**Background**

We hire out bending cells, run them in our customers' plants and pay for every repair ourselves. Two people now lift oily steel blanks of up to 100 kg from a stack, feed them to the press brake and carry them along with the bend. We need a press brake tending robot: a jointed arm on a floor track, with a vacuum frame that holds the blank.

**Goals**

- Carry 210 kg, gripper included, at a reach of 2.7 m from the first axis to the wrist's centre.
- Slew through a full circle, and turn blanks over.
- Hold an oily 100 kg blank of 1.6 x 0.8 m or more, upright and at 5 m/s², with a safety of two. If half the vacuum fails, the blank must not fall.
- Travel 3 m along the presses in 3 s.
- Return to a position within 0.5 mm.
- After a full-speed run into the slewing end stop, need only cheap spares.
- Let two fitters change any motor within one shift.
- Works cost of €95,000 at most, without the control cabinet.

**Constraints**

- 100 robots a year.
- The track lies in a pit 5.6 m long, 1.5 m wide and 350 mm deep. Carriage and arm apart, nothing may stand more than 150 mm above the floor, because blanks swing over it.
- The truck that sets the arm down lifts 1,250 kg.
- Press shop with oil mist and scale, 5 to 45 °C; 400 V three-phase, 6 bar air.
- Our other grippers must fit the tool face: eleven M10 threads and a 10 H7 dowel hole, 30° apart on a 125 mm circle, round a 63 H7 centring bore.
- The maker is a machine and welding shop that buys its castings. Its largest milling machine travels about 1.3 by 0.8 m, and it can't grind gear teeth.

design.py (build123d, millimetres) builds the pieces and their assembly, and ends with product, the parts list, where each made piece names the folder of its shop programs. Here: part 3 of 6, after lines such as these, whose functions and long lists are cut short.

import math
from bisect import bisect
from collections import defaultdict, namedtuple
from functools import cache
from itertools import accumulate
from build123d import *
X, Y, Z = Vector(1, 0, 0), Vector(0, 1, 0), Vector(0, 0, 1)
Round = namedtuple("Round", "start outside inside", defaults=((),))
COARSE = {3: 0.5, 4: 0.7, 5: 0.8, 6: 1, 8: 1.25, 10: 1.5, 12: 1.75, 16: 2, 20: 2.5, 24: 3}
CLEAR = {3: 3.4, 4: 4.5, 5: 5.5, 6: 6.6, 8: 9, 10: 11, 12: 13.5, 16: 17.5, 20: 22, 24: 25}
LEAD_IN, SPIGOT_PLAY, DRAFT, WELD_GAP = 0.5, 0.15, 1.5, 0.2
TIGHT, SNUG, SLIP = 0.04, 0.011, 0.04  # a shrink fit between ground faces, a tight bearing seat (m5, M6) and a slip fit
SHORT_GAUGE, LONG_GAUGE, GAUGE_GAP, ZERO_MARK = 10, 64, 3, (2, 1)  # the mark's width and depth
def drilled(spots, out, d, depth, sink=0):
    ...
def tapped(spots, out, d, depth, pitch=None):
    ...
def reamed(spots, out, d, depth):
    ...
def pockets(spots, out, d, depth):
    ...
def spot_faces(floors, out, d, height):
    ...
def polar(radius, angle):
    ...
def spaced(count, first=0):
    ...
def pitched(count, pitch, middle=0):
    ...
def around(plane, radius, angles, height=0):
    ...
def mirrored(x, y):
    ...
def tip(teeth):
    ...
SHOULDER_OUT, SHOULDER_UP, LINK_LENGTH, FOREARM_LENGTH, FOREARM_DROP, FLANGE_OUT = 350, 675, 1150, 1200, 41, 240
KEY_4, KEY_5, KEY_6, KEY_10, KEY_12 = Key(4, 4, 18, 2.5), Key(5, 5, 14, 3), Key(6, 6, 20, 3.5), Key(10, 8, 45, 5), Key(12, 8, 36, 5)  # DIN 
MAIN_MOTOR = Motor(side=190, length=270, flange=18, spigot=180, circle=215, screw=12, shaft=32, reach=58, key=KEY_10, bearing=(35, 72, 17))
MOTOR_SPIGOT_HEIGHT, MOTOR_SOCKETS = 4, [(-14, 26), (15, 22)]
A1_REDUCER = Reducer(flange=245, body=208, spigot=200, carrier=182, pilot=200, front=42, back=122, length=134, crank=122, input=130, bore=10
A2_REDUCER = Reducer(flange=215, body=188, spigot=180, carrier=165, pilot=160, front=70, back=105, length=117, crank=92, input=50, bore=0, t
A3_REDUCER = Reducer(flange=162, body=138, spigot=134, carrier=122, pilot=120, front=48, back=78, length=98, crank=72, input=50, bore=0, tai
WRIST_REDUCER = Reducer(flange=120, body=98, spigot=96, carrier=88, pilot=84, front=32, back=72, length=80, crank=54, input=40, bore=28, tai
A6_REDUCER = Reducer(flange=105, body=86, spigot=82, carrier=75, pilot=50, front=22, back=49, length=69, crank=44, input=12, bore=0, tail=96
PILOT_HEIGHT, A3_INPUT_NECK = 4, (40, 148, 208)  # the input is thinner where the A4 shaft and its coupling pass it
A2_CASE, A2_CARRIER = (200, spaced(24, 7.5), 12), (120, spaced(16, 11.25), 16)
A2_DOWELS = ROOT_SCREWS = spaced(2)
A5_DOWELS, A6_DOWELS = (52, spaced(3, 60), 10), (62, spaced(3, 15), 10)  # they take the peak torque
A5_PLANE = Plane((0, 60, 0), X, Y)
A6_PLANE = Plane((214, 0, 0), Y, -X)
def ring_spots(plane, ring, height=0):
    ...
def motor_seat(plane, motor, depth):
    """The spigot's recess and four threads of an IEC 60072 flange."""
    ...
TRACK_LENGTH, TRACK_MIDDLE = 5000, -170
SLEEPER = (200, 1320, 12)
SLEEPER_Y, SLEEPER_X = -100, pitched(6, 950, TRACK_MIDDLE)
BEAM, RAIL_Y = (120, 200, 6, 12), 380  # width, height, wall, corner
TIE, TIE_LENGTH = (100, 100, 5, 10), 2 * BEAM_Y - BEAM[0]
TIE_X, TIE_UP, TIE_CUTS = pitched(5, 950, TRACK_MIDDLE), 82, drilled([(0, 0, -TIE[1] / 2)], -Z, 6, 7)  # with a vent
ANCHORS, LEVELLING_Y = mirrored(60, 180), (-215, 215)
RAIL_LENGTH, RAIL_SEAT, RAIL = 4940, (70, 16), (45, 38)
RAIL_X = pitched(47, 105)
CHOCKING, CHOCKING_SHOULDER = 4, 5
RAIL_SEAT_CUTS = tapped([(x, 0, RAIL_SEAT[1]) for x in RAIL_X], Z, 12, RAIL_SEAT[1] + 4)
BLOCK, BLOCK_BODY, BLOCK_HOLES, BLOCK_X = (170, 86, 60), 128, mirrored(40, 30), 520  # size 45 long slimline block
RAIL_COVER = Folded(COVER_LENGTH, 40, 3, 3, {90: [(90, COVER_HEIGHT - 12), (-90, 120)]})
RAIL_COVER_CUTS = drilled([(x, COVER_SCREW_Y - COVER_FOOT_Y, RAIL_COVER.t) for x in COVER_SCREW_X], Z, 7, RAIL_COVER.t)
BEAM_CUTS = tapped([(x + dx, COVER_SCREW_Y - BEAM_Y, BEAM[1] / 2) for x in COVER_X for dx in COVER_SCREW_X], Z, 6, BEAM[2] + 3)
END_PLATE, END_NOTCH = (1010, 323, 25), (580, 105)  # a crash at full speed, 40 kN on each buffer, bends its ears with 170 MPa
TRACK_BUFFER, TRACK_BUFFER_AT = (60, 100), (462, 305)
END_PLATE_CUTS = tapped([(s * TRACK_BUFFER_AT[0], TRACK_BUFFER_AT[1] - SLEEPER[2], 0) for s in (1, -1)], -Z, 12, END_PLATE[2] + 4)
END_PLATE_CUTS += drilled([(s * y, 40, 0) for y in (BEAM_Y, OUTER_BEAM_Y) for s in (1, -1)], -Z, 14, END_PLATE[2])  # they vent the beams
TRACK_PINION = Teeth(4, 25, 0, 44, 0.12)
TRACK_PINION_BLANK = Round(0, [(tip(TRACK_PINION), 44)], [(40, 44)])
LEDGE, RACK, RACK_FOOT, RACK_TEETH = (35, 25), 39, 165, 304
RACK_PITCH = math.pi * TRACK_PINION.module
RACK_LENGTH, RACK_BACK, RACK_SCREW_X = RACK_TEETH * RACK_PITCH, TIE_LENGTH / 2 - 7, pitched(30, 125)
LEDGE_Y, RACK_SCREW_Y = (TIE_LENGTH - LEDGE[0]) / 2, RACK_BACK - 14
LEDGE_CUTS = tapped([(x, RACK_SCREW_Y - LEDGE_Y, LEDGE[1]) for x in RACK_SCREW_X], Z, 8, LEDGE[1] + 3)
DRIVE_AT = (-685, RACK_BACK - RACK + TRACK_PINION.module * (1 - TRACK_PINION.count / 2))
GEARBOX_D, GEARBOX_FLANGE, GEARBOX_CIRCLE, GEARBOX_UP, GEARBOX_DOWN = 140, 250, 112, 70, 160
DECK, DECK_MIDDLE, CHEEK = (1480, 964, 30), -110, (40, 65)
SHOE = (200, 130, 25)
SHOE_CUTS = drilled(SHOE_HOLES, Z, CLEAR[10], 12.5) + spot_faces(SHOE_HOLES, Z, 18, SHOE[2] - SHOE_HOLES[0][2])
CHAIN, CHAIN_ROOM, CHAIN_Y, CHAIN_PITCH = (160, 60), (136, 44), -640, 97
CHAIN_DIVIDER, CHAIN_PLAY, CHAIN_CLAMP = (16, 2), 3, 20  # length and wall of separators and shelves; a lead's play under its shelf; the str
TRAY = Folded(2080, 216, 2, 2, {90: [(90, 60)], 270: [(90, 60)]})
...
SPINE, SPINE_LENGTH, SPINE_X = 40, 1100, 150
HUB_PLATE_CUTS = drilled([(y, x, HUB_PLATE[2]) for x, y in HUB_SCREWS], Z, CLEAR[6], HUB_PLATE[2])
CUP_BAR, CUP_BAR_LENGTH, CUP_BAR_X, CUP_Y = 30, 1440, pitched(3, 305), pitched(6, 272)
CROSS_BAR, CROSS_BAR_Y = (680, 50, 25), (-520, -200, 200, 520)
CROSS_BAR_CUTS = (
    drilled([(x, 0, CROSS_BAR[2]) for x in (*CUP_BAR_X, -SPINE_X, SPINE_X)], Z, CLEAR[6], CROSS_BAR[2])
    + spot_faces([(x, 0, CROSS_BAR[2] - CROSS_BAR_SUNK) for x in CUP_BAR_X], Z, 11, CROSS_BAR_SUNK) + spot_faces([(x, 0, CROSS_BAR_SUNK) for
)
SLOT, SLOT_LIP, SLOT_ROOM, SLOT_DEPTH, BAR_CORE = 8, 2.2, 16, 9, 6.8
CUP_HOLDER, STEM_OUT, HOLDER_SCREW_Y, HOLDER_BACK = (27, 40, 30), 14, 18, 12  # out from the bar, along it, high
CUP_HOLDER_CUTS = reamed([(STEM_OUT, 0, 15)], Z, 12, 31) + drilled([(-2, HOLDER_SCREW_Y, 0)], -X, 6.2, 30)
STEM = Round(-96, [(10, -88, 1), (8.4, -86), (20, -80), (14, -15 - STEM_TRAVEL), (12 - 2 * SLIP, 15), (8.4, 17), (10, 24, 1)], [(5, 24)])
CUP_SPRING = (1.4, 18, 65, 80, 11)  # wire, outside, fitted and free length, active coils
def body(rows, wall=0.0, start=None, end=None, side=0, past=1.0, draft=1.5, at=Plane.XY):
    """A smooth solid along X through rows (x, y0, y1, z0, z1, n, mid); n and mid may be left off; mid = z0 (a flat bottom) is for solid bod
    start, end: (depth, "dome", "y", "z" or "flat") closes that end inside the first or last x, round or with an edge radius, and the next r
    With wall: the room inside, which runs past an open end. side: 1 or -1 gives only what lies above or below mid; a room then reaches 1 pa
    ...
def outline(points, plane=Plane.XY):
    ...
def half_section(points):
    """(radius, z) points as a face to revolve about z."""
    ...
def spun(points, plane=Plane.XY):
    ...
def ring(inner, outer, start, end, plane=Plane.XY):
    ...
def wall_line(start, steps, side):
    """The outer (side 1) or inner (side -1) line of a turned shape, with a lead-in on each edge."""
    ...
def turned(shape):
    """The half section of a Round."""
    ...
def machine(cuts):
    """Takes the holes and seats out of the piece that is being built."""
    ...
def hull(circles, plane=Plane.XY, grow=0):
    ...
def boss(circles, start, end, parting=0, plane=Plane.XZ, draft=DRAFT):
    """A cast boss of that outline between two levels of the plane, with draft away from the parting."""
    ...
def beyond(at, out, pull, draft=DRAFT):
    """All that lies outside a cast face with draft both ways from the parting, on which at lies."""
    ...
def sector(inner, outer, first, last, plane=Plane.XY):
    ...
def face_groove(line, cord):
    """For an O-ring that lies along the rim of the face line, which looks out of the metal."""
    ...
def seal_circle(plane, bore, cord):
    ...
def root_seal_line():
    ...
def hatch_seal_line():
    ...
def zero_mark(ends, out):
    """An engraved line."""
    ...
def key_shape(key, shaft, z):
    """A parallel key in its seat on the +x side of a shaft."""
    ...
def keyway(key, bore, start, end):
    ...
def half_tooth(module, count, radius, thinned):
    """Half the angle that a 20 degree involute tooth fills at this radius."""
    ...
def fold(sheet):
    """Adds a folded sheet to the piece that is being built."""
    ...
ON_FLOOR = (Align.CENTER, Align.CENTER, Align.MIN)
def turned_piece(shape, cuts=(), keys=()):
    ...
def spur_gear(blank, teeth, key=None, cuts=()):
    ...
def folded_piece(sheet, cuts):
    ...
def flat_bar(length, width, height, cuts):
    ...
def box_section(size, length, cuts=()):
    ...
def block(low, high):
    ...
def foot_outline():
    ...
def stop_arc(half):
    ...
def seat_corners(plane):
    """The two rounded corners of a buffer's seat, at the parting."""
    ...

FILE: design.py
@cache
def forearm_outside():
    """As moulded: both ends are still long."""
    with BuildPart() as arm:
        add(body(FOREARM_ROWS, at=Plane.XZ))
        belly = body([(x, low - 2, high, left + CREASE_DEPTH, right - CREASE_DEPTH, *rest) for x, low, high, left, right, *rest in FOREARM_ROWS], at=Plane.XZ)
        add(block((FOREARM_BACK, -140, -240), (620, 0, 0)) - boss([CREASE], -1, 150, -1, draft=15) - beyond(X * CREASE_BACK, -X, Y, -15) - belly, mode=Mode.SUBTRACT)
        add(boss([(0, 0, A3_REDUCER.flange + 3)], 10, -ELBOW_FACE))
        add(boss([(x, z, 24) for x, z in mirrored(76, 76)], -40, -A3_MOTOR_PLANE.origin.Y))
        add(boss([corner for plane in A3_BUFFERS for corner in seat_corners(plane)], 0, 150))  # the horn between the two buffers
        notch = A3_NOTCH[0].at
        add(boss([(notch.X + 5, notch.Z + 1, 17)], 0, -notch.Y))
        for x, top in TOP_PADS:
            add(boss([(x + dx, top - 26 + dz, 6) for dx, dz in mirrored(16, 23)], -55, 55))
        add(boss([(ARM_HOLDER.origin.X + dx, ARM_HOLDER.origin.Z - 18 + dz, 6) for dx, dz in mirrored(62, 15)], -22, 22))
        for pad in HATCH_PADS:
            add(boss(pad, -80, -HATCH_PLANE.origin.Y))
        add(boss([(HOSE_CLAMP.origin.X + x, -FOREARM_DROP, 16) for x in HOSE_CLAMP_SCREWS], 100, -HOSE_CLAMP.origin.Y))
    return arm.part


@cache
def forearm_room():
    with BuildPart() as room:
        add(body(FOREARM_ROWS, FOREARM_WALL, at=Plane.XZ) & block((FOREARM_BACK + 22, -200, -300), (FOREARM_FRONT - 36, 200, 300)))
        add(boss([(0, 0, A3_REDUCER.flange + 1)], 60, 120, draft=0), mode=Mode.SUBTRACT)
        add(boss([(x, z, 20) for x, z in mirrored(76, 76)], -70, -120, draft=0), mode=Mode.SUBTRACT)
        with BuildSketch(ROOT_PLANE.offset(-45)):  # the A6 motor and both couplings pass here
            Circle(90)
            SlotOverall(214, 50, rotation=90)
        extrude(amount=110)
        add([boss([(0, 0, 25)], 0, 140, draft=0), boss([(0, 0, 70)], 0, -145, draft=0), boss(HATCH, -64, 26, plane=HATCH_PLANE, draft=0)])
    return room.part


def make_forearm():
    with BuildPart() as arm:
        add(forearm_outside())
        add(forearm_room(), mode=Mode.SUBTRACT)
        add(block((FOREARM_BACK, -300, -300), (FOREARM_FRONT, 300, 300)), mode=Mode.INTERSECT)
        add([block((x - 30, -60, top), (x + 30, 60, top + 10)) for x, top in TOP_PADS], mode=Mode.SUBTRACT)
        add(ARM_HOLDER.location * block((-72, -26, 0), (72, 26, 10)), mode=Mode.SUBTRACT)
        machine(FOREARM_CUTS + FOREARM_TOP_CUTS + FOREARM_JIG_CUTS)
        add(face_groove(hatch_seal_line(), HATCH_SEAL[1]), mode=Mode.SUBTRACT)
    return arm.part


@cache
def wrist_body_outside():
    with BuildPart() as neck:
        add(spun(NECK_FLANGE, Plane.YZ) - beyond(X * NECK_FLANGE_FACE, X, Z))
        add(body(NECK_ROWS))
        add(ring(0, NECK_HEAD, NECK_RIGHT - A5_PLANE.origin.Y, 0, A5_PLANE))
        lug, pad = NECK_GAUGE.at, A5_NOTCH[0].at
        add(boss([(lug.X - 5 + x, lug.Y - 4 + y, 3) for x, y in mirrored(2, 12)], -11, 11, plane=Plane.XY))
        add(boss([(pad.X + x, pad.Y - 6 + y, 3) for x, y in mirrored(7, 3)], -12, 12, plane=Plane.XY))
    return neck.part


@cache
def wrist_body_room():
    with BuildPart() as room:
        add(spun([(0, -280), (36, -280), (36, -198), (41, -192), (41, -152), (36, -146), (36, -130), (41, -124), (39, -90), (39, -10), (0, -10)], Plane.YZ))
        add(block(*NECK_OIL_WAY))
        add(spun([(0, -100), (40, -100), (40, 30), (21, 30), (21, 95), (0, 95)], Plane.XZ))
    return room.part


def make_wrist_body():
    with BuildPart() as neck:
        add(wrist_body_outside())
        add(wrist_body_room(), mode=Mode.SUBTRACT)
        machine(NECK_CUTS + NECK_SPOT_FACES + NECK_JIG_CUTS)
        add([face_groove(seal_circle(*seal), seal[2]) for seal in NECK_SEALS], mode=Mode.SUBTRACT)
    return neck.part


@cache
def swing_housing_outside():
    lean = 130 * math.tan(math.radians(DRAFT))
    right, left = FORK_GAP
    with BuildPart() as swing:
        add([boss(DISC, -left + 2, -DISC_FACE, draft=0) - beyond(Y * (DISC_FACE - 1), Y, Z), boss([(0, 0, DISC[0][2] - 1)], -left, -DISC_FACE, draft=0)])
        add(boss(OVAL, -right - 2, -OVAL_FACE, draft=0))
        extrude(outline([(right, 0), (right - lean, -130), (left + lean, -130), (left, 0), (left + lean, 130), (right - lean, 130)], Plane.YZ), 200, both=True, mode=Mode.SUBTRACT)
        extrude(outline(SWING_WEDGE, Plane.XZ.offset(-left - 6)), left - right + 12, dir=-Y)
        add(spun(SWING_NOSE, Plane.YZ))
        add(boss([(SWING_GAUGE.at.X + 5 + x, SWING_GAUGE.at.Y - 5 + y, 3) for x, y in mirrored(13, 2)], -11, 11, plane=Plane.XY))
    return swing.part


def make_swing_housing():
    with BuildPart() as swing:
        add(swing_housing_outside())
        machine(SWING_CUTS + SWING_JIG_CUTS)
        add(zero_mark(SWING_MARK, Y), mode=Mode.SUBTRACT)
    return swing.part


# ======================================================================== Track and carriage


def make_sleeper():
    with BuildPart() as sleeper:
        with BuildSketch():
            RectangleRounded(*SLEEPER[:2], 10)
            with Locations(*[(x, y - SLEEPER_Y) for x, y in ANCHORS]):
                Circle(11, mode=Mode.SUBTRACT)
        extrude(amount=SLEEPER[2])
        machine(SLEEPER_CUTS)
    return sleeper.part


def make_track_beam():
    return box_section(BEAM, TRACK_LENGTH, BEAM_CUTS)


def make_outer_beam():
    return box_section(BEAM, TRACK_LENGTH, OUTER_BEAM_CUTS)


def make_cross_tie():
    return box_section(TIE, TIE_LENGTH, TIE_CUTS)


def make_rail_seat():
    return flat_bar(RAIL_LENGTH, *RAIL_SEAT, RAIL_SEAT_CUTS)


def make_rack_ledge():
    return flat_bar(round(RACK_LENGTH), *LEDGE, LEDGE_CUTS)

def make_switch_cam():
    with BuildPart() as cam:
        with BuildSketch():
            Rectangle(*SWITCH_CAM[:2])
            with Locations(*[(x, 0) for x in CAM_SCREW_X]):
                SlotCenterToCenter(2 * CAM_SETTING, CLEAR[8], mode=Mode.SUBTRACT)
        extrude(amount=SWITCH_CAM[2])
    return cam.part


def make_end_plate():
    with BuildPart() as plate:
        with BuildSketch():
            Rectangle(*END_PLATE[:2], align=(Align.CENTER, Align.MIN))
            with Locations((0, END_PLATE[1])):
                RectangleRounded(END_NOTCH[0], 2 * END_NOTCH[1], 20, mode=Mode.SUBTRACT)
        extrude(amount=END_PLATE[2])
        machine(END_PLATE_CUTS)
    return plate.part


def make_rail_cover():
    return folded_piece(RAIL_COVER, RAIL_COVER_CUTS)


def make_chain_tray():
    return folded_piece(TRAY, TRAY_CUTS)


def make_carriage_shoe():
    return flat_bar(*SHOE, SHOE_CUTS)


def make_carriage_cheek():
    return flat_bar(DECK[0], *CHEEK, CHEEK_CUTS)


def make_deck():
    with BuildPart() as deck:
        with BuildSketch():
            with Locations((DECK_MIDDLE, 0)):
                Rectangle(*DECK[:2])
            with Locations(DRIVE_AT):
                Circle(GEARBOX_D / 2 + 2, mode=Mode.SUBTRACT)
        extrude(amount=DECK[2])
        machine(DECK_CUTS)
    return deck.part


def make_carriage_hood():
    return folded_piece(HOOD, HOOD_CUTS + HOOD_WAYS)


def make_chain_bracket():
    with BuildPart() as bracket:
        fold(BRACKET)
        extrude(outline(BRACKET_TAPER, Plane.XZ.offset(-BRACKET_HALF - 1)), BRACKET.t + 2, dir=-Y, mode=Mode.SUBTRACT)
        machine(BRACKET_HOLES + BRACKET_CUTS)
    return bracket.part


def make_track_pinion():
    return spur_gear(TRACK_PINION_BLANK, TRACK_PINION, KEY_12)


# ======================================================================== On the base and the column


def make_connector_box():
    with BuildPart() as box:
        fold(CONNECTOR_BOX)
        with BuildSketch():
            with Locations((0, TOWER_WINDOW[2] - BOX_PLANE.origin.Z - BOX_MIDDLE)):
                RectangleRounded(*TOWER_WINDOW[:2], 20)
            with Locations(*BOX_PILLARS):
                Circle(CLEAR[8] / 2)
            with Locations(BOX_EARTH):
                Circle(13)
        extrude(amount=CONNECTOR_BOX.t, mode=Mode.SUBTRACT)
    return box.part


def make_box_mullion():
    return flat_bar(*BOX_MULLION, ())


def box_lid(side, holes):
    with BuildPart() as lid:
        with BuildSketch():
            with Locations((side * LID_MIDDLE, 0)):
                RectangleRounded(*BOX_LID[:2], 4)
            for x, y, d in [(x, y, CLEAR[8]) for x, y in BOX_PILLARS if x * side > 0] + holes:
                with Locations((x, y)):
                    Circle(d / 2, mode=Mode.SUBTRACT)
        extrude(amount=BOX_LID[2])
    return lid.part


def make_connector_lid():
    return box_lid(1, [])


def make_connector_panel():
    return box_lid(-1, [(x, y, d + 0.5) for x, y, d in BOX_SOCKETS.values()])


def make_stop_shoe():
    with BuildPart() as shoe:
        with BuildSketch():
            SlotArc(stop_arc(STOP_SHOE[1]), STOP_SHOE[0])
            with Locations((-STOP_RADIUS, 0)):
                Circle(STOP_PIN.outside[-1][0] / 2 + 0.2, mode=Mode.SUBTRACT)
        extrude(amount=TOWER_COVER[2])
    return shoe.part


def make_stop_cover():
    with BuildPart() as cover:
        with BuildSketch():
            with Locations((TOWER_BACK + 8 + TOWER_COVER[0] / 2, 0)):
                RectangleRounded(*TOWER_COVER[:2], 9)
            Circle(RING_RADIUS + 6, mode=Mode.SUBTRACT)
            SlotArc(stop_arc(STOP_SHOE[1] + STOP_TRAVEL), STOP_SHOE[0] + 0.3, mode=Mode.SUBTRACT)
            with Locations(*TOWER_SCREWS):
                Circle(CLEAR[10] / 2, mode=Mode.SUBTRACT)
        extrude(amount=TOWER_COVER[2])
        machine(STOP_COVER_CUTS)
    return cover.part


def make_trailing_stop():
    return turned_piece(STOP_PIN, STOP_PIN_CUTS)


def stop_lug_outline():
    (radius, arc, _), (root, reach, side) = STOP_LUG, STOP_HEAD
    with BuildSketch() as lug:
        add(sector(A1_REDUCER.body + 2, radius, -arc, arc))
        with Locations(((root + reach) / 2, 0)):
            Rectangle(reach - root, side)
        Rectangle(2 * STOP_LUG_HEELS, 2 * radius, mode=Mode.SUBTRACT)
    return lug.sketch.face()


def make_stop_lug():
    (radius, _, thick), (root, _, side) = STOP_LUG, STOP_HEAD
    with BuildPart() as lug:
        extrude(stop_lug_outline(), side)
        for z in (0, (side + thick) / 2):  # both faces are milled down where it lies under the reducer
            add(block((0, -radius, z), (root, radius, z + (side - thick) / 2)), mode=Mode.SUBTRACT)
        machine(STOP_LUG_CUTS)
    return lug.part


def make_crush_tube():
    return turned_piece(CRUSH_TUBE, CRUSH_TUBE_CUTS)


def make_centre_gear():
    return spur_gear(CENTRE_GEAR_BLANK, CENTRE_GEAR, cuts=CENTRE_GEAR_CUTS)


def make_a1_pinion():
    return spur_gear(A1_PINION_BLANK, A1_PINION, KEY_10)


def make_cable_tube():
    return turned_piece(CABLE_TUBE)


def make_resolver_box():
    return folded_piece(RDC_BOX, RDC_BOX_CUTS)


def make_resolver_lid():
    with BuildPart() as lid:
        with BuildSketch():
            RectangleRounded(*RDC_LID, 3)
            with Locations(*RDC_PILLARS):
                Circle(CLEAR[5] / 2, mode=Mode.SUBTRACT)
        extrude(amount=RDC_BOX.t)
    return lid.part


def make_resolver_board():
    with BuildPart() as board:
        with BuildSketch():
            Rectangle(*BOARD[:2])
            with Locations(*BOARD_HOLES):
                Circle(1.6, mode=Mode.SUBTRACT)
        extrude(amount=BOARD[2])
    return board.part


# ======================================================================== Balancer


def make_balancer_eye():
    return turned_piece(BALANCER_EYE, BALANCER_EYE_CUTS)


def make_barrel_foot():
    return turned_piece(BARREL_FOOT, BARREL_FOOT_CUTS)


def barrel_bore():
    (d, end), (wider, long) = BARREL.inside[-1], BARREL_MOUTH
    return wall_line(BARREL.start, BARREL.inside, -1)[:-2] + [(d / 2, end - long), (d / 2 + wider, end)]


def make_barrel():
    with BuildPart() as barrel:
        revolve(half_section(wall_line(BARREL.start, BARREL.outside, 1) + barrel_bore()[::-1]), Axis.Z)
    return barrel.part


def make_cylinder_head():
    return turned_piece(CYLINDER_HEAD, CYLINDER_HEAD_CUTS + HEAD_OIL)


def make_accumulator_post():
    return turned_piece(POST, POST_CUTS)


def make_piston_rod():
    d, corner = ROD_NECK
    with BuildPart() as rod:
        revolve(turned(PISTON_ROD), Axis.Z)
        with BuildSketch(Plane.XZ):
            for start, end in ROD_NECKS:
                with Locations((d / 2, start)):
                    RectangleRounded(d / 2, end - start, corner, align=Align.MIN)
        revolve(axis=Axis.Z, mode=Mode.SUBTRACT)
    return rod.part


def make_piston():
    return turned_piece(PISTON)


def make_balancer_pin():
    return turned_piece(BALANCER_PIN, BALANCER_PIN_CUTS)


def make_pivot_spacer():
    return turned_piece(PIVOT_SPACER)


# ======================================================================== Wrist drive


def make_long_shaft():
    (d, wall), (start, end) = LONG_TUBE, LONG_TUBE_SPAN
    with BuildPart() as tube:
        with BuildSketch(Plane.XY.offset(start)):
            Circle(d / 2)
            Circle(d / 2 - wall, mode=Mode.SUBTRACT)
        extrude(amount=end - start)
        machine(pockets([Z * start], -Z, *STUB_SEAT) + pockets([Z * end], Z, *STUB_SEAT))
    return tube.part


def make_shaft_stub():
    return turned_piece(SHAFT_STUB, keys=SHAFT_STUB_KEYS)


def make_pinion_shaft():
    return turned_piece(PINION_SHAFT, keys=PINION_SHAFT_KEYS)


def make_wrist_pinion():
    return spur_gear(WRIST_PINION_BLANK, WRIST_PINION, KEY_6)


def make_a4_wheel():
    return spur_gear(A4_WHEEL_BLANK, WRIST_WHEEL, KEY_5)


def make_a5_wheel():
    return spur_gear(A5_WHEEL_BLANK, WRIST_WHEEL, KEY_5, A5_WHEEL_CUTS)


def make_wrist_root():
    with BuildPart() as root:
        revolve(turned(WRIST_ROOT), Axis.Z)
        machine(WRIST_ROOT_CUTS + WRIST_ROOT_JIG_CUTS)
        add(face_groove(root_seal_line(), ROOT_SEAL[2]), mode=Mode.SUBTRACT)
    return root.part


def make_gauge_post():
    return turned_piece(GAUGE_POST, GAUGE_POST_CUTS)


def make_quill():
    return turned_piece(QUILL)


def make_a5_tube():
    return turned_piece(A5_TUBE, keys=A5_TUBE_KEYS)


def make_a6_shaft():
    return turned_piece(A6_SHAFT, keys=A6_SHAFT_KEYS)


def make_a5_shaft():
    return turned_piece(A5_SHAFT, keys=A5_SHAFT_KEYS)


def make_cross_shaft():
    return turned_piece(CROSS_SHAFT, keys=CROSS_SHAFT_KEYS)


def make_bearing_sleeve():
    return turned_piece(SLEEVE, SLEEVE_CUTS)


def make_far_sleeve():
    return turned_piece(FAR_SLEEVE, FAR_SLEEVE_CUTS)


def make_idler_pin():
    return turned_piece(IDLER_PIN)


def make_side_wheel():
    return spur_gear(SIDE_WHEEL_BLANK, SIDE_WHEEL)


def make_side_pinion():
    return spur_gear(SIDE_PINION_BLANK, SIDE_PINION, KEY_4)


def cone_distance(gear):
    return gear.module * gear.count / math.sqrt(2)


def on_cone(along, above):
    """(radius, z) of a point so far along the pitch cone and so far above it."""
    return (along + above) / math.sqrt(2), (along - above) / math.sqrt(2)


def mitre_gap(gear, height):
    """Half a gap's width on the back cone, at this height above the pitch cone."""
    radius, count = cone_distance(gear) + height, gear.count * math.sqrt(2)
    return polar(radius, 180 / count - half_tooth(gear.module, count, radius, MITRE_THINNED))[1]


def mitre_rim(gear):
    """The blank's outside, from the front face to the back of the hub."""
    heel, top = cone_distance(gear), MITRE_ADDENDUM * gear.module
    toe = 1 - gear.face / heel
    crown, back = on_cone(heel, top), on_cone(heel, -(MITRE_DEDENDUM + 0.6) * gear.module)
    return [on_cone(heel * toe, top * toe), crown, back, (gear.hub / 2, back[1]), (gear.hub / 2, gear.back - LEAD_IN), (gear.hub / 2 - LEAD_IN, gear.back)]


def mitre_bore(gear):
    return [(gear.recess, gear.front)] * bool(gear.recess) + [(gear.bore, gear.back)]


def mitre_gear(gear, key):
    rim, heel = mitre_rim(gear), cone_distance(gear)
    with BuildPart() as mitre:
        revolve(half_section(rim + wall_line(rim[0][1], mitre_bore(gear), -1)[::-1]), Axis.Z)
        ends, heights = [], [gear.module * f for f in (-MITRE_DEDENDUM, -0.7, -0.45, -0.2, 0.1, 0.5, MITRE_ADDENDUM + 0.2)]
        for size in (0.8 - gear.face / heel, 1.1):
            flanks = [[Vector(on_cone(heel, h)[0], s * mitre_gap(gear, h), on_cone(heel, h)[1]) * size for h in heights] for s in (1, -1)]
            ends.append(Wire([*(Edge.make_spline(f) for f in flanks), *(Edge.make_line(flanks[0][k], flanks[1][k]) for k in (0, -1))]))
        gap = Solid.make_loft(ends, ruled=True)
        add([gap.rotate(Axis.Z, a) for a in spaced(gear.count, 180 / gear.count)], mode=Mode.SUBTRACT)
        add(keyway(key, gear.bore, 0, gear.back), mode=Mode.SUBTRACT)
    return mitre.part


def make_large_mitre_gear():
    return mitre_gear(LARGE_MITRE, KEY_5)


def make_small_mitre_gear():
    return mitre_gear(SMALL_MITRE, KEY_4)


def make_oval_cover():
    with BuildPart() as cover:
        extrude(hull(OVAL), OVAL_COVER)
        fillet(cover.edges().group_by(Axis.Z)[-1], OVAL_COVER_EDGE)
        machine(OVAL_COVER_CUTS)
    return cover.part


def make_hatch_cover():
    rim, thick = HATCH_COVER
    with BuildPart() as cover:
        with BuildSketch():
            add(hull(HATCH, grow=rim))
            with Locations(*HATCH_SCREWS):
                Circle(CLEAR[5] / 2, mode=Mode.SUBTRACT)
        extrude(amount=thick)
    return cover.part


def make_wrist_dome():
    radius, rim, height = DOME
    with BuildPart() as dome:
        with BuildSketch(Plane.XZ):
            with BuildLine():
                Polyline((0, height), *wall_line(0, DOME_ROOM, -1)[-2::-1], (radius - LEAD_IN, 0), (radius, LEAD_IN), (radius, rim))
                TangentArc((0, height), (radius, rim), tangent=(1, 0))
            make_face()
        revolve(axis=Axis.Z)
        machine(DOME_CUTS)
    return dome.part


def make_tool_flange():
    with BuildPart() as flange:
        revolve(turned(TOOL_FLANGE), Axis.Z)
        machine(TOOL_FLANGE_CUTS)
        add(zero_mark(TOOL_MARK, X), mode=Mode.SUBTRACT)
    return flange.part


# ======================================================================== Gripper


def make_gripper_adapter():
    with BuildPart() as adapter:
        revolve(turned(ADAPTER), Axis.Z)
        machine(ADAPTER_CUTS)
        with BuildSketch():
            with Locations((TOOL_RING[0], 0)):
                SlotCenterToCenter(*ADAPTER_SLOT[:2])
        extrude(amount=-ADAPTER_SLOT[2], mode=Mode.SUBTRACT)
    return adapter.part


def make_hub_plate():
    with BuildPart() as plate:
        with BuildSketch():
            RectangleRounded(*HUB_PLATE[:2], 8)
            Circle(TOOL_PILOT / 2, mode=Mode.SUBTRACT)
            with Locations(*ring_spots(Plane.XY, TOOL_RING)):
                Circle(CLEAR[10] / 2, mode=Mode.SUBTRACT)
        extrude(amount=HUB_PLATE[2])
        machine(HUB_PLATE_CUTS)
    return plate.part


def slot_section(side):
    """A square aluminium section with an 8 mm T-slot in each face."""
    h, floor = side / 2, side / 2 - SLOT_DEPTH
    half = [(floor, min(floor - 1.6, SLOT_ROOM / 2 - 1)), (h - 5, SLOT_ROOM / 2), (h - SLOT_LIP, SLOT_ROOM / 2), (h - SLOT_LIP, SLOT / 2), (h, SLOT / 2), (h, h - 1.5)]
    face = [(x, -y) for x, y in half[::-1]] + half
    return [(round(x * c - y * s, 3), round(x * s + y * c, 3)) for c, s in (polar(1, a) for a in spaced(4)) for x, y in face]


def slotted_bar(side, length):
    with BuildPart() as bar:
        with BuildSketch(Plane.ZX):
            Polygon(*slot_section(side), align=None)
            Circle(BAR_CORE / 2, mode=Mode.SUBTRACT)
        extrude(amount=length / 2, both=True)
    return bar.part


def make_spine_bar():
    return slotted_bar(SPINE, SPINE_LENGTH)


def make_cup_bar():
    return slotted_bar(CUP_BAR, CUP_BAR_LENGTH)


def make_cross_bar():
    return flat_bar(*CROSS_BAR, CROSS_BAR_CUTS)


def holder_outline():
    """Seen along the bar: a block with a tongue for the slot."""
    out, _, high = CUP_HOLDER
    half = [(out, high / 2), (0, high / 2), (0, SLOT / 2 - 0.2), (-2, SLOT / 2 - 0.2)]
    return half + [(x, -z) for x, z in half[::-1]]


def make_cup_holder():
    with BuildPart() as holder:
        extrude(outline(holder_outline(), Plane.XZ.offset(HOLDER_BACK)), CUP_HOLDER[1], dir=Y)
        machine(CUP_HOLDER_CUTS)
    return holder.part


def make_cup_stem():
    return turned_piece(STEM)


def make_cup_spring():
    wire, outside, fitted = CUP_SPRING[:3]
    with BuildPart() as spring:
        Cylinder(outside / 2, fitted, align=ON_FLOOR)
        Cylinder(outside / 2 - wire, fitted, align=ON_FLOOR, mode=Mode.SUBTRACT)
    return spring.part


# ======================================================================== Bought parts and units

ORANGE, BLUE, WHITE, DARK, GREY = "#f0600f paint", "#1f5fa8 paint", "#e8e6e1 paint", "#2b2b2e paint", "#66646a paint"
BLACK, STEEL, BRIGHT, ALUMINIUM = "black paint", "steel", "zinc steel", "aluminium"
DENSITY = 0.00785  # grams in a cubic millimetre of steel
shapes, pieces = {}, {}


def thread(male, d, pitch, start, end):
    return {"male": male, "d": d, "pitch": pitch, "from": start, "to": end}


def threads_of(shape, cuts):
    found = [thread(False, c.d, c.pitch, c.at, c.at - c.out * c.depth) for c in cuts if c.kind == "tap"]
    for male, line in ((True, shape.outside), (False, shape.inside)) if shape else ():
        found += [thread(male, s[0], s[2], Z * start, Z * s[1]) for start, s in zip([shape.start] + [s[1] for s in line], line) if len(s) == 3]
    return found


def buy(name, sold_as, shape, finish=None, cuts=(), studs=(), **more):
    """Enters a bought piece, with its tapped holes and its threaded studs (diameter, pitch, from, to)."""
    threads = threads_of(None, cuts) + [thread(True, d, pitch, Z * a, Z * b) for d, pitch, a, b in studs]
    with BuildPart() as piece:
        add(shape)
        machine(cuts)
    shapes[name] = piece.part
    pieces[name] = {"bought": sold_as, **({"finish": finish} if finish else {}), **({"threads": threads} if threads else {}), **more}
    return name


def hexagon(flats, start, end):
    return Solid.extrude(outline([polar(flats / math.sqrt(3), a) for a in spaced(6)], Plane.XY.offset(start)), Z * (end - start))


def shank(d, length):
    return [(0, -length), (d / 2 - 0.6, -length), (d / 2, 0.6 - length), (d / 2, 0)]


@cache
def cap_screw(d, length):
    head, key = {3: (5.5, 2.5), 5: (8.5, 4), 6: (10, 5), 8: (13, 6), 10: (16, 8), 12: (18, 10), 16: (24, 14)}[d]
    shape = spun(shank(d, length) + [(head / 2, 0), (head / 2, 0.9 * d), (0.44 * head, d), (0, d)]) - hexagon(key, 0.45 * d, d)
    return buy(f"Cap screw M{d}x{length}", f"ISO4762 M{d}x{length}", shape)


@cache
def button_screw(d, length):
    head, high, key = {5: (9.5, 2.75, 3), 6: (10.5, 3.3, 4), 8: (14, 4.4, 5)}[d]
    shape = spun(shank(d, length) + [(head / 2, 0), (head / 2, 0.15 * high), (0.45 * head, 0.4 * high), (0.24 * head, high), (0, high)]) - hexagon(key, 0.3 * high, high)
    return buy(f"Button screw M{d}x{length}", f"ISO7380 M{d}x{length}", shape, BRIGHT)


@cache
def sunk_screw(d, length):
    head, key = {8: (17.92, 5)}[d]
    shape = spun(shank(d, length)[:-1] + [(d / 2, (d - head) / 2), (head / 2, 0), (0, 0)]) - hexagon(key, -0.4 * d, 0)
    return buy(f"Sunk screw M{d}x{length}", f"ISO10642 M{d}x{length}", shape, STEEL, studs=[(d, COARSE[d], (d - head) / 2, -length)])

@cache
def dowel(d, length):
    return buy(f"Dowel {d}x{length}", f"ISO2338 {d}x{length}", spun([(0, 0), (0.4 * d, 0), (d / 2, 0.1 * d), (d / 2, length - 0.1 * d), (0.4 * d, length), (0, length)]))


@cache
def spring_pin(d, length):
    """Slotted, heavy duty, as it sits in its hole."""
    wall, lead = {10: 2, 16: 3}[d], 2
    tube = spun([(d / 2 - wall, 0), (0.45 * d, 0), (d / 2, lead), (d / 2, length - lead), (0.45 * d, length), (d / 2 - wall, length)])
    slot = block((0, -wall / 4, 0), (d, wall / 4, length))
    return buy(f"Spring pin {d}x{length}", f"slotted spring pin ISO 8752 {d} x {length}", tube - slot, "blackened steel", material="spring steel")


@cache
def parallel_key(key):
    size = f"{key.width}x{key.height}x{key.length}"
    return buy(f"Key {size}", f"parallel key DIN 6885 A {size}", key_shape(key._replace(width=key.width + 2 * SNUG), 2 * key.sunk, 0), STEEL, material="steel C45")


@cache
def bearing(number, bore, outside, width, sides):
    """Inner ring, balls with their cage, and outer ring of a deep-groove ball bearing."""
    middle, ball = Vector((bore + outside) / 4, 0, width / 2), round(0.14 * (outside - bore), 1)
    race = Pos(0, 0, width / 2) * Solid.make_torus(middle.X, ball + 0.03)
    with BuildPart() as balls:
        add(ring(middle.X - 0.4, middle.X + 0.4, middle.Z - ball - 0.5, middle.Z + ball + 0.5))
        with Locations((0, 0, middle.Z)), PolarLocations(middle.X, min(round(1.7 * middle.X / ball), 18)):
            Sphere(ball)
    parts = {"inner ring": ring(bore / 2, middle.X - 0.6 * ball, 0, width) - race, "balls": balls.part, "outer ring": ring(middle.X + 0.6 * ball, outside / 2, 0, width) - race}
    return [buy(f"Bearing {number} {part}", f"deep-groove ball bearing {number}, {bore} x {outside} x {width}, {sides}, clearance C3", shape, STEEL, material="bearing steel 100Cr6") for part, shape in parts.items()]


@cache
def lip_seal(bore, outside, width, kind="FKM lip seal"):
    a, b = bore / 2, outside / 2 + 0.1
    shape = spun([(a - 0.4, width), (a, width - 2), (a + 1.5, 0), (b, 0), (b, width), (b - 1.5, width), (b - 1.5, 2), (a + 2.8, 2), (a + 1.5, width)])
    return buy(f"Lip seal {bore}x{outside}", f"{kind} {bore} x {outside} x {width}", shape, "black rubber", material="rubber FKM")


def o_ring(seat, cord, inward=False):
    """It seals in a bore (inward: on a shaft) of the diameter seat, from a groove 0.8 cords deep, so that it is squeezed by a fifth."""
    return plain_o_ring(seat - (0.4 if inward else 1.6) * cord, cord)


@cache
def plain_o_ring(bore, cord):
    return buy(f"O-ring {bore:g}x{cord:g}", f"ORING {bore:g}x{cord:g}", Solid.make_torus((bore + cord) / 2, cord / 2), "black rubber")


def groove(seat, cord, z):
    return ring(seat / 2 - 0.8 * cord, seat / 2 + 1, z - 0.66 * cord, z + 0.66 * cord)


def spigot_seals(r):
    """Seat, cord and height of the O-rings on a reducer's case, and on the pilot of a hollow one."""
    return [(2 * r.spigot, 2.5, (r.back + r.length) / 2)] + [(r.pilot, 1.5, -PILOT_HEIGHT / 2)] * bool(r.bore)


def motor_seal(m):
    return m.spigot, 1.5, -MOTOR_SPIGOT_HEIGHT / 2


@cache
def cartridge(reach):
    """A spring holds its pin back until the probe, screwed on in place of the cap, pushes it 5 mm out."""
    stem = spun([(0, -reach - 1), (1.5, 0.5 - reach), (1.5, 1 - reach), (3.3, 1 - reach), (3.3, -8), (4, -7.3), (4, 0), (0, 0)])
    name = "Zeroing cartridge" if reach == SHORT_GAUGE else "Long zeroing cartridge"
    return buy(name, f"gauge cartridge M8 x 1 x {reach} with sprung pin and protective cap", stem + hexagon(13, 0, 6) + ring(0, 5.5, 6, 18), BRIGHT, studs=[(8, 1, 0, -8)], grams=16 + reach // 4)


@cache
def servomotor(label, m, sold_as, kilograms):
    """The flange's face is z = 0 and the shaft points to -z. Returns the parts that stand still and those that turn."""
    half, cap, room = m.side / 2, round(0.74 * m.length), round(0.38 * m.side)
    bore, outside, width = m.bearing
    stack, rotor, plug = (m.flange + width + 8, cap - width - 12), round(0.22 * m.side), round(0.4 * m.side)
    with BuildPart() as housing:
        with BuildSketch():
            RectangleRounded(m.side, m.side, half - m.circle / math.sqrt(8))
        extrude(amount=cap)
        with BuildSketch(Plane.XY.offset(m.flange)):  # flutes over the screws
            with PolarLocations(m.circle / 2 + 0.5 * m.screw, 4, 45):
                Circle(1.6 * m.screw)
        extrude(amount=cap, mode=Mode.SUBTRACT)
        for z in (m.flange + 14, round(0.52 * m.length)):  # seams of the end shields
            with BuildSketch(Plane.XY.offset(z)):
                Rectangle(m.side + 2, m.side + 2)
                Rectangle(m.side - 3, m.side - 3, mode=Mode.SUBTRACT)
            extrude(amount=2, mode=Mode.SUBTRACT)
        with BuildSketch(Plane.XY.offset(cap)) as rear:
            Rectangle(2 * plug, 2 * plug)
            chamfer(rear.vertices(), round(0.18 * m.side))
        extrude(amount=m.length - cap)
        chamfer(housing.edges().group_by(Axis.Z)[-1], 5)
        add([ring(0, 24, m.length, m.length + 12), ring(0, (m.spigot - SPIGOT_PLAY) / 2, -MOTOR_SPIGOT_HEIGHT, 0)])
        add(groove(*motor_seal(m)), mode=Mode.SUBTRACT)
        cavity = [(bore + 1, m.flange - 4), (outside, m.flange - 4 + width), (2 * room, cap - width - 4), (outside, cap - 4), (2 * plug - 16, m.length - 26), (56, m.length - 6)]
        revolve(turned(Round(-5, cavity)), Axis.Z, mode=Mode.SUBTRACT)
    with BuildPart() as shaft:
        revolve(turned(Round(-m.reach, [(m.shaft, -MOTOR_SPIGOT_HEIGHT), (bore, m.flange - 3.95 + width), (bore + 8, stack[0]), (2 * rotor, stack[1]), (bore + 8, cap - width - 4.05), (bore, m.length - 27), (20, m.length - 8)])), Axis.Z)
        add(key_shape(m.key, m.shaft, -(m.reach + MOTOR_SPIGOT_HEIGHT) / 2))
    with BuildPart() as sockets:  # angled, keyed sockets for power with brake, and for the resolver
        add(block((-28, plug, cap + 4), (28, plug + 4, cap + 32)))
        for x, d in MOTOR_SOCKETS:
            add([block((x - 9, plug + 4, cap + 8), (x + 9, plug + 18, cap + 26)), ring(0, d / 2, cap + 6, m.length, Plane((x, plug + 19, 0)))])
    share = lambda part: dict(grams=round(1000 * kilograms * part))
    fixed = [
        buy(f"{label} housing", sold_as, housing.part, BLACK, drilled(around(Plane.XY, m.circle / 2, spaced(4, 45), m.flange), Z, CLEAR[m.screw], m.flange), **share(0.22)),
        buy(f"{label} stator", sold_as, ring(rotor + 1, room, *stack), "copper", **share(0.42)),
        buy(f"{label} front bearing", sold_as, ring(bore / 2 + 0.02, outside / 2, m.flange - 3.5, m.flange - 4 + width), STEEL, **share(0.01)),
        buy(f"{label} rear bearing", sold_as, ring(bore / 2 + 0.02, outside / 2, cap - width - 4, cap - 4), STEEL, **share(0.01)),
        buy(f"{label} brake", sold_as, ring(bore / 2 + 0.5, plug - 8, cap, m.length - 30), "blackened steel", **share(0.1)),
        buy(f"{label} resolver", sold_as, ring(10.3, 28, m.length - 25, m.length - 9), "copper", **share(0.01)),
        buy(f"{label} sockets", sold_as, sockets.part, "chrome", **share(0.01)),
    ]
    return fixed, [buy(f"{label} rotor", sold_as, shaft.part, STEEL, **share(0.22))]


def motor_socket(m, which):
    return (MOTOR_SOCKETS[which][0], round(0.4 * m.side) + 19, m.length)


@cache
def reducer(label, r, sold_as, case_ring, carrier_rings, through=None, socket=None):
    """Returns (name, place) for case, carrier and input."""
    front, disc, rear = round(0.36 * r.length), round(0.11 * r.length), round(0.76 * r.length)
    race, wide, hole = r.carrier - round(0.1 * r.carrier), round(0.09 * r.length), r.input / 2 + 0.05
    between = (front, front + 2 * disc + 3)
    pin, wheel, crank_angles = round(0.08 * r.carrier), min(r.carrier - r.crank - 12, r.crank - r.input / 2 - 3), spaced(3, 60)
    posts = [sector(r.crank - 1.3 * pin, r.crank + 1.3 * pin, a - 34, a + 34) for a in spaced(3)]
    with BuildPart() as case:
        bore = [(2 * r.carrier + 12, 11), (2 * r.carrier + 3, r.length)]
        revolve(turned(Round(4, [(2 * r.body - SPIGOT_PLAY, r.front), (2 * r.flange, r.back), (2 * r.spigot - SPIGOT_PLAY, r.length)], bore)), Axis.Z)
        add(groove(*spigot_seals(r)[0]), mode=Mode.SUBTRACT)
        if r is A1_REDUCER:  # scallops between the screws
            for angle in spaced(len(case_ring[1]), 180 / len(case_ring[1])):
                with BuildSketch(Plane((*polar(r.flange - 22, angle), r.front), polar(1, angle + 90), polar(1, angle))):
                    RectangleRounded(36, 72, 9)
                extrude(amount=30, mode=Mode.SUBTRACT)
    with BuildPart() as carrier:
        revolve(turned(Round(-PILOT_HEIGHT, [(r.pilot - (2 * SNUG if r is WRIST_REDUCER else SPIGOT_PLAY), 0), (2 * r.carrier, front - wide), (2 * race, front)], [(2 * hole, 7.95), (2 * hole + 8, 14.05), (2 * hole, front)])), Axis.Z)
        extrude([Pos(0, 0, front) * post for post in posts], between[1] - front)
        add([ring(hole, race, between[1], rear), ring(hole, r.carrier, between[1] + wide + 0.05, rear)])
        add([ring(0, pin + 0.05, front - 6, rear, Plane((*polar(r.crank, a), 0))) for a in crank_angles], mode=Mode.SUBTRACT)
        if r.bore:
            add(groove(*spigot_seals(r)[1]), mode=Mode.SUBTRACT)
        else:
            add(ring(0, hole + 1, -PILOT_HEIGHT, 1))
    with BuildPart() as cycloid:
        with BuildSketch():
            Circle(r.carrier + 1)
            with PolarLocations(r.carrier + 1, 39):
                Circle(0.04 * r.carrier, mode=Mode.SUBTRACT)
            Circle(hole + 3, mode=Mode.SUBTRACT)
            with PolarLocations(r.crank, 3, crank_angles[0]):
                Circle(1.6 * pin + 0.05, mode=Mode.SUBTRACT)
            add([sector(r.crank - 1.3 * pin - 2, r.crank + 1.3 * pin + 2, a - 37, a + 37) for a in spaced(3)], mode=Mode.SUBTRACT)
        extrude(amount=disc)
    gear = (rear + 2, r.length - 3)
    crank = Round(front - 6, [(2 * pin, front + 0.5), (3.2 * pin, between[1] - 0.5), (2 * pin, gear[0]), (2 * wheel, gear[1])])
    with BuildPart() as shaft:
        revolve(turned(Round(2, [(r.input, 8), (r.input + 8, 14), (r.input, gear[0]), (2 * (r.crank - wheel) - 0.4, gear[1]), (r.input, r.tail)], [(r.bore, r.tail)])), Axis.Z)
        if socket:  # takes the motor's shaft
            add([ring(0, socket.shaft / 2, r.tail - socket.reach, r.tail), keyway(socket.key, socket.shaft, r.tail - socket.reach, r.tail)], mode=Mode.SUBTRACT)
        if r is A3_REDUCER:
            add(ring(A3_INPUT_NECK[0] / 2, r.input, *A3_INPUT_NECK[1:]), mode=Mode.SUBTRACT)
        if r is WRIST_REDUCER:
            add(keyway(KEY_6, r.bore, 2, 34), mode=Mode.SUBTRACT)
            add(key_shape(KEY_5, r.input, r.tail - 9))
        if r is A6_REDUCER:  # shoulder, seat and key for the mitre gear
            add([ring(0, 9, gear[1], A6_PLANE.origin.X - CROSS_OUT - SMALL_MITRE.back), key_shape(KEY_4, r.input, r.tail + MITRE_END - MITRE_KEY_AT)])
    holes = drilled(ring_spots(Plane.XY, case_ring, r.back), Z, CLEAR[case_ring[2]], r.back - r.front)
    threads = [cut for c in carrier_rings for cut in tapped(ring_spots(Plane.XY, c), -Z, c[2], min(2 * c[2], front - wide - 1))]
    if through:
        threads += drilled(ring_spots(Plane.XY, through, rear), Z, CLEAR[through[2]], rear)
    if r is A2_REDUCER:
        threads += reamed(around(Plane.XY, A2_CARRIER[0], A2_DOWELS), -Z, 16, 20)
    for dowels in {WRIST_REDUCER: [A5_DOWELS], A6_REDUCER: [A6_DOWELS]}.get(r, ()):
        threads += reamed(ring_spots(Plane.XY, dowels), -Z, 10, 10)
    parts = {
        "case": (case.part, ORANGE, holes), "seal": (ring(r.carrier - 0.8, r.carrier + 6, 5, 11), "black rubber", ()),
        "main bearing": (ring(race + 0.02, r.carrier + 1.5, 0.05, wide), STEEL, ()), "carrier": (carrier.part, STEEL, threads),
        "disc": (cycloid.part, "blackened steel", ()), "crank": (turned_piece(crank), STEEL, ()),
        "input": (shaft.part, STEEL, tapped(ring_spots(Plane.XY, CENTRE_GEAR_RING, r.tail), Z, 6, 12) if r is A1_REDUCER else ()),
    }
    name = {part: buy(f"{label} {part}", sold_as, shape, finish, cuts, grams=round(shape.volume * DENSITY / (4 if part == "seal" else 1))) for part, (shape, finish, cuts) in parts.items()}
    pieces[name["seal"]]["material"] = "rubber FKM"
    return (
        [(name["case"], Pos()), (name["seal"], Pos()), *((name["main bearing"], Pos(0, 0, z)) for z in (front - wide, between[1]))],
        [(name["carrier"], Pos()), *((name["disc"], Pos(0, 0, front + 1 + k * (disc + 1))) for k in (0, 1)), *((name["crank"], Pos(*polar(r.crank, a))) for a in crank_angles)],
        [(name["input"], Pos())],
    )


def buy_resin(name, layer, holes):
    buy(name, f"steel-filled epoxy resin, 160 MPa, poured as {name.lower()}", layer, "grey plastic", holes, grams=round(0.0022 * layer.volume))


def buy_chocking(name, length, width, shoulder, screws):
    with BuildPart() as layer:
        Box(length, width, CHOCKING, align=ON_FLOOR)
        add(block((-length / 2, shoulder, 0), (length / 2, width / 2, CHOCKING + CHOCKING_SHOULDER)))
    buy_resin(name, layer.part, drilled([(c.at.X, c.at.Y, CHOCKING) for c in screws], Z, CLEAR[screws[0].d], CHOCKING))


def buy_track_parts():
    buy_chocking("Rail chocking", RAIL_LENGTH, RAIL_SEAT[0], RAIL[0] / 2, RAIL_SEAT_CUTS)
    buy_chocking("Rack chocking", round(RACK_LENGTH), LEDGE[0], RACK_BACK - LEDGE_Y, LEDGE_CUTS)
    buy_resin("Block chocking", flat_bar(BLOCK_BODY, BLOCK[1], CHOCKING, ()), drilled([(*p, CHOCKING) for p in BLOCK_HOLES], Z, CLEAR[10], CHOCKING))
    pad = extrude(foot_outline(), CHOCKING) & block((FOOT / 2 - FOOT_PAD, FOOT / 2 - FOOT_PAD, 0), (FOOT, FOOT, CHOCKING))
    notch = drilled([Vector(*FOOT_PINS[0], CHOCKING) + Vector(25, 25)], Z, 90, CHOCKING)  # round the pin, and the way to a block's screw
    buy_resin("Foot chocking", pad, notch + drilled([(*p, CHOCKING) for p in FOOT_BOLTS if min(p) > 0], Z, 36, CHOCKING))
    width, height = RAIL
    waist = [(width / 2, 0), (width / 2, 12), (17, 18), (17, 24), (width / 2, 29), (width / 2, 34), (19, height)]
    profile = lambda gap: outline([(y + gap, z + gap * (z > 30) - gap * (20 < z < 30)) for y, z in waist] + [(-y - gap, z + gap * (z > 30) - gap * (20 < z < 30)) for y, z in waist[::-1]], Plane.YZ)
    guide = "linear guide, size 45 rail with long slimline runner blocks"
    with BuildPart() as rail:
        extrude(profile(0), RAIL_LENGTH / 2, both=True)
    buy("Guide rail", guide, rail.part, "#4a4038 paint", drilled([(x, 0, height) for x in RAIL_X], Z, 14, height) + spot_faces([(x, 0, 21) for x in RAIL_X], Z, 20, 17), grams=51400)
    with BuildPart() as runner:
        add([block((-length / 2, -BLOCK[1] / 2, 9.5), (length / 2, BLOCK[1] / 2, top)) for length, top in ((BLOCK[0], BLOCK[2] - 2), (BLOCK_BODY, BLOCK[2]))])
        extrude(profile(0.03), BLOCK[0], both=True, mode=Mode.SUBTRACT)
    buy("Runner block", guide, runner.part, STEEL, tapped([(x, y, BLOCK[2]) for x, y in BLOCK_HOLES], Z, 10, 18), grams=3100)

    module = TRACK_PINION.module
    flank = [(RACK_PITCH / 4 + TRACK_PINION.thinned / 2 + h * math.tan(math.radians(20)), module - h) for h in (module, -1.25 * module)]
    gaps = [(x + s * w, y) for x in pitched(RACK_TEETH, RACK_PITCH) for s, side in ((-1, flank), (1, flank[::-1])) for w, y in side]
    with BuildPart() as rack:
        extrude(outline([(-RACK_LENGTH / 2, RACK), (-RACK_LENGTH / 2, 0), *gaps, (RACK_LENGTH / 2, 0), (RACK_LENGTH / 2, RACK)]), RACK, dir=Z)
    screws = [(x, RACK - RACK_BACK + RACK_SCREW_Y) for x in RACK_SCREW_X]
    buy("Rack", "hardened and ground rack, module 4, 39 x 39", rack.part, "blackened steel", drilled([(*p, RACK) for p in screws], Z, 10, RACK) + spot_faces([(*p, 30) for p in screws], Z, 15, 9), grams=40000)

    gearbox, reach = "planetary gearbox, size 140, 10:1, 600 N m", TRACK_PINION.end
    with BuildPart() as case:
        revolve(turned(Round(-GEARBOX_DOWN + 2, [(110, -100), (GEARBOX_D, 0), (GEARBOX_FLANGE, 16)])), Axis.Z)
        with BuildSketch(Plane.XY.offset(16)):
            RectangleRounded(MAIN_MOTOR.side, MAIN_MOTOR.side, 19)
        extrude(amount=GEARBOX_UP - 16)
        revolve(turned(Round(-GEARBOX_DOWN, [(55.1, -80), (112, -5.9), (56.1, 19.95), (66.1, 30.05), (56.1, GEARBOX_UP)])), Axis.Z, mode=Mode.SUBTRACT)
    buy("Track gearbox case", gearbox, case.part, BLACK, motor_seat(Plane.XY.offset(GEARBOX_UP), MAIN_MOTOR, 24) + drilled(around(Plane.XY, GEARBOX_CIRCLE, spaced(4), 16), Z, CLEAR[12], 16), grams=14000)
    output = turned_piece(Round(-GEARBOX_DOWN - reach, [(40 + TIGHT, -GEARBOX_DOWN), (55, -79.9), (110, -6)], [(0, -50), (20.2, -6)])) + key_shape(KEY_12, 40, -GEARBOX_DOWN - reach / 2)
    buy("Track gearbox output", gearbox, output, STEEL, tapped([(0, 0, -GEARBOX_DOWN - reach)], -Z, 16, 30), grams=7000)
    with BuildPart() as sun:
        revolve(turned(Round(-49, [(20, -5), (56, 20), (66, 30), (56, GEARBOX_UP - 6)])), Axis.Z)
        add([ring(0, MAIN_MOTOR.shaft / 2, 10, GEARBOX_UP), keyway(KEY_10, MAIN_MOTOR.shaft, 10, GEARBOX_UP)], mode=Mode.SUBTRACT)
    buy("Track gearbox input", gearbox, sun.part, STEEL, grams=1000)
    buy("Pinion washer", "large washer ISO 7093 M16", ring(8.5, 25, 0, 3), BRIGHT, material="mild steel S235")
    for name, (d, length), stud, finish in (("Track buffer", TRACK_BUFFER, 12, "black rubber"), ("Stop buffer", BUFFER, 10, "#f1ead8 plastic")):
        shape = spun(shank(stud, 12) + [(d / 2, 0), (d / 2, length - 3), (d / 2 - 3, length), (0, length)])
        buy(name, f"polyurethane buffer {d} x {length} with M{stud} stud", shape, finish, studs=[(stud, COARSE[stud], 0, -12)], material="TPU")

    with BuildPart() as pump:
        add([block((-85, -45, 0), (85, 45, 8)), block((-55, -45, 8), (55, 45, 70)), ring(0, 42, 70, 155)])
    buy("Grease pump", "automatic lubricator 24 V 7 W, 400 cm3, with five metered outlets", pump.part, "grey plastic", drilled([(x, y, 8) for x, y in PUMP_SCREWS], Z, CLEAR[8], 8), grams=1500)
    low, reach = DECK[2] - GEARBOX_DOWN - TRACK_PINION.end, BRUSH_OUT - tip(TRACK_PINION) / 2
    brush = ring(0, 5, low, 12) + [hexagon(17, -30, 0), block((-7, -7, low), (reach, 7, low + RACK))]
    buy("Grease brush", "lubricating brush for open gears, on an M10 stem with hose port", brush, BRIGHT, studs=[(10, 1.5, 0, 12)], grams=120)
    holes = drilled([(x, 0, SWITCH[2]) for x in SWITCH_SCREW_X], Z, CLEAR[5], SWITCH[2]) + spot_faces([(x, 0, SWITCH_SUNK) for x in SWITCH_SCREW_X], -Z, 10, SWITCH_SUNK)
    buy("Track switch", "inductive safety switch 24 V 1 W, two channels, 12 mm assured range, IP67", flat_bar(*SWITCH, ()), BLACK, holes, grams=220)
    buy("Levelling screw", "ISO4026 M16x25", spun(shank(16, 25) + [(0, 0)]) - hexagon(8, -10, 0))

    side, half, chain = CHAIN[0] / 2, CHAIN[1] / 2, "closed energy chain 160 x 60, R180, with separators, shelves, end brackets, strain relief and feed connector"
    with BuildPart() as link:
        with BuildSketch(Plane.XZ):
            Polygon((0, -half), (CHAIN_PITCH - 1, -half), (CHAIN_PITCH - 1, 0), (CHAIN_PITCH - 21, half), (0, half), align=None)
            with Locations((0, 0), (CHAIN_PITCH, 0)):
                Circle(half - 3)
        extrude(amount=side, both=True)
        add([boss([(CHAIN_PITCH, 0, half - 2.5)], 5.8 - side, side - 5.8, draft=0), boss([(CHAIN_PITCH, 0, 10.2)], -side, side, draft=0)], mode=Mode.SUBTRACT)
        add([ring(10, half - 2.5, s * (side - 6), s * side, Plane.XZ) for s in (1, -1)], mode=Mode.SUBTRACT)
        Box(3 * CHAIN_PITCH, *CHAIN_ROOM, mode=Mode.SUBTRACT)
        with BuildSketch(Plane.YZ.offset(CHAIN_PITCH / 2)):  # separators between the lanes, and a shelf in each
            with GridLocations(LANE_PITCH, 0, len(CHAIN_LANES) - 1, 1):
                Rectangle(CHAIN_DIVIDER[1], CHAIN_ROOM[1])
            with Locations(*[(y, CHAIN_LEADS[lane[0]] + CHAIN_PLAY - CHAIN_ROOM[1] / 2) for y, lane in zip(LANE_Y, CHAIN_LANES)]):
                Rectangle(LANE_PITCH, CHAIN_DIVIDER[1], align=(Align.CENTER, Align.MIN))
        extrude(amount=CHAIN_DIVIDER[0] / 2, both=True)
    buy("Chain link", chain, link.part, "black plastic", material="PA6-GF30")
    foot = block((CHAIN_FOOT_BACK, -105, 0), (0, 105, 3)) + [block((-100, y - 6, 0), (3 - half, y + 6, 2 * half)) for y in (6 - side, side - 6)]
    buy("Chain foot", chain, foot, "black plastic", drilled([(x, y, 3) for x, y in CHAIN_FIXED_SCREWS], Z, CLEAR[8], 3), material="PA6-GF30")
    buy("Feed connector", chain, block((CHAIN_FOOT_BACK - 60, -side, 0), (CHAIN_FOOT_BACK, side, 2 * half)), GREY, grams=900)
    head = block((CHAIN_HEAD_BACK, -110, 0), (-40, 110, 3)) + block((CHAIN_HEAD_BACK, -side - 6, 0), (25, side + 6, 68))
    head -= [block((CHAIN_HEAD_BACK + CHAIN_CLAMP, -side - 0.3, 3), (30, side + 0.3, 62)), block((-half, -side - 0.3, -1), (30, side + 0.3, 70))]
    head -= boss([(0, CHAIN_PIN_UP + z, 10.2) for z in (0, CHAIN_FLOAT)], -side - 7, side + 7, draft=0)
    buy("Tow pin", chain, turned_piece(Round(side - 5.5, [(20.4, side), (20, side + 6.5), (28, side + 9)])), BRIGHT, grams=42)
    grips = [cut for lead, y, z in chain_seats() for cut in pockets([(CHAIN_HEAD_BACK, y, CHAIN_PIN_UP - z)], -X, CHAIN_LEADS[lead], CHAIN_CLAMP)]  # its split strain relief
    buy("Chain head", chain, head, "black plastic", drilled([(x, y, 3) for x, y in CHAIN_SCREWS], Z, CLEAR[8], 3) + grips, material="PA6-GF30")


def conduit_holder(half, foot, bore=HOLDER_BORE, width=HOLDER_WIDTH, height=HOLDER_HEIGHT):
    with BuildPart() as holder:
        add([block((-half, -width / 2, 0), (half, width / 2, foot)), block((-18, -width / 2, 0), (18, width / 2, height))])
        with BuildSketch(Plane.XZ):
            with Locations((0, height)):
                Circle(bore / 2 + 9)
        extrude(amount=width / 2, both=True)
        add(boss([(0, height, bore / 2)], -30, 30, draft=0), mode=Mode.SUBTRACT)
    return holder.part


def buy_gasket(name, length, width):
    """A frame under a lid's rim, which the box's edge squeezes by a third."""
    wide, thick = GASKET
    with BuildPart() as gasket:
        with BuildSketch():
            RectangleRounded(length, width, 4)
            Rectangle(length - 2 * wide, width - 2 * wide, mode=Mode.SUBTRACT)
        extrude(amount=-thick)
    buy(name, f"self-adhesive EPDM foam strip {wide} x {thick}, {2 * (length + width)} long", gasket.part, "black rubber", material="foam")
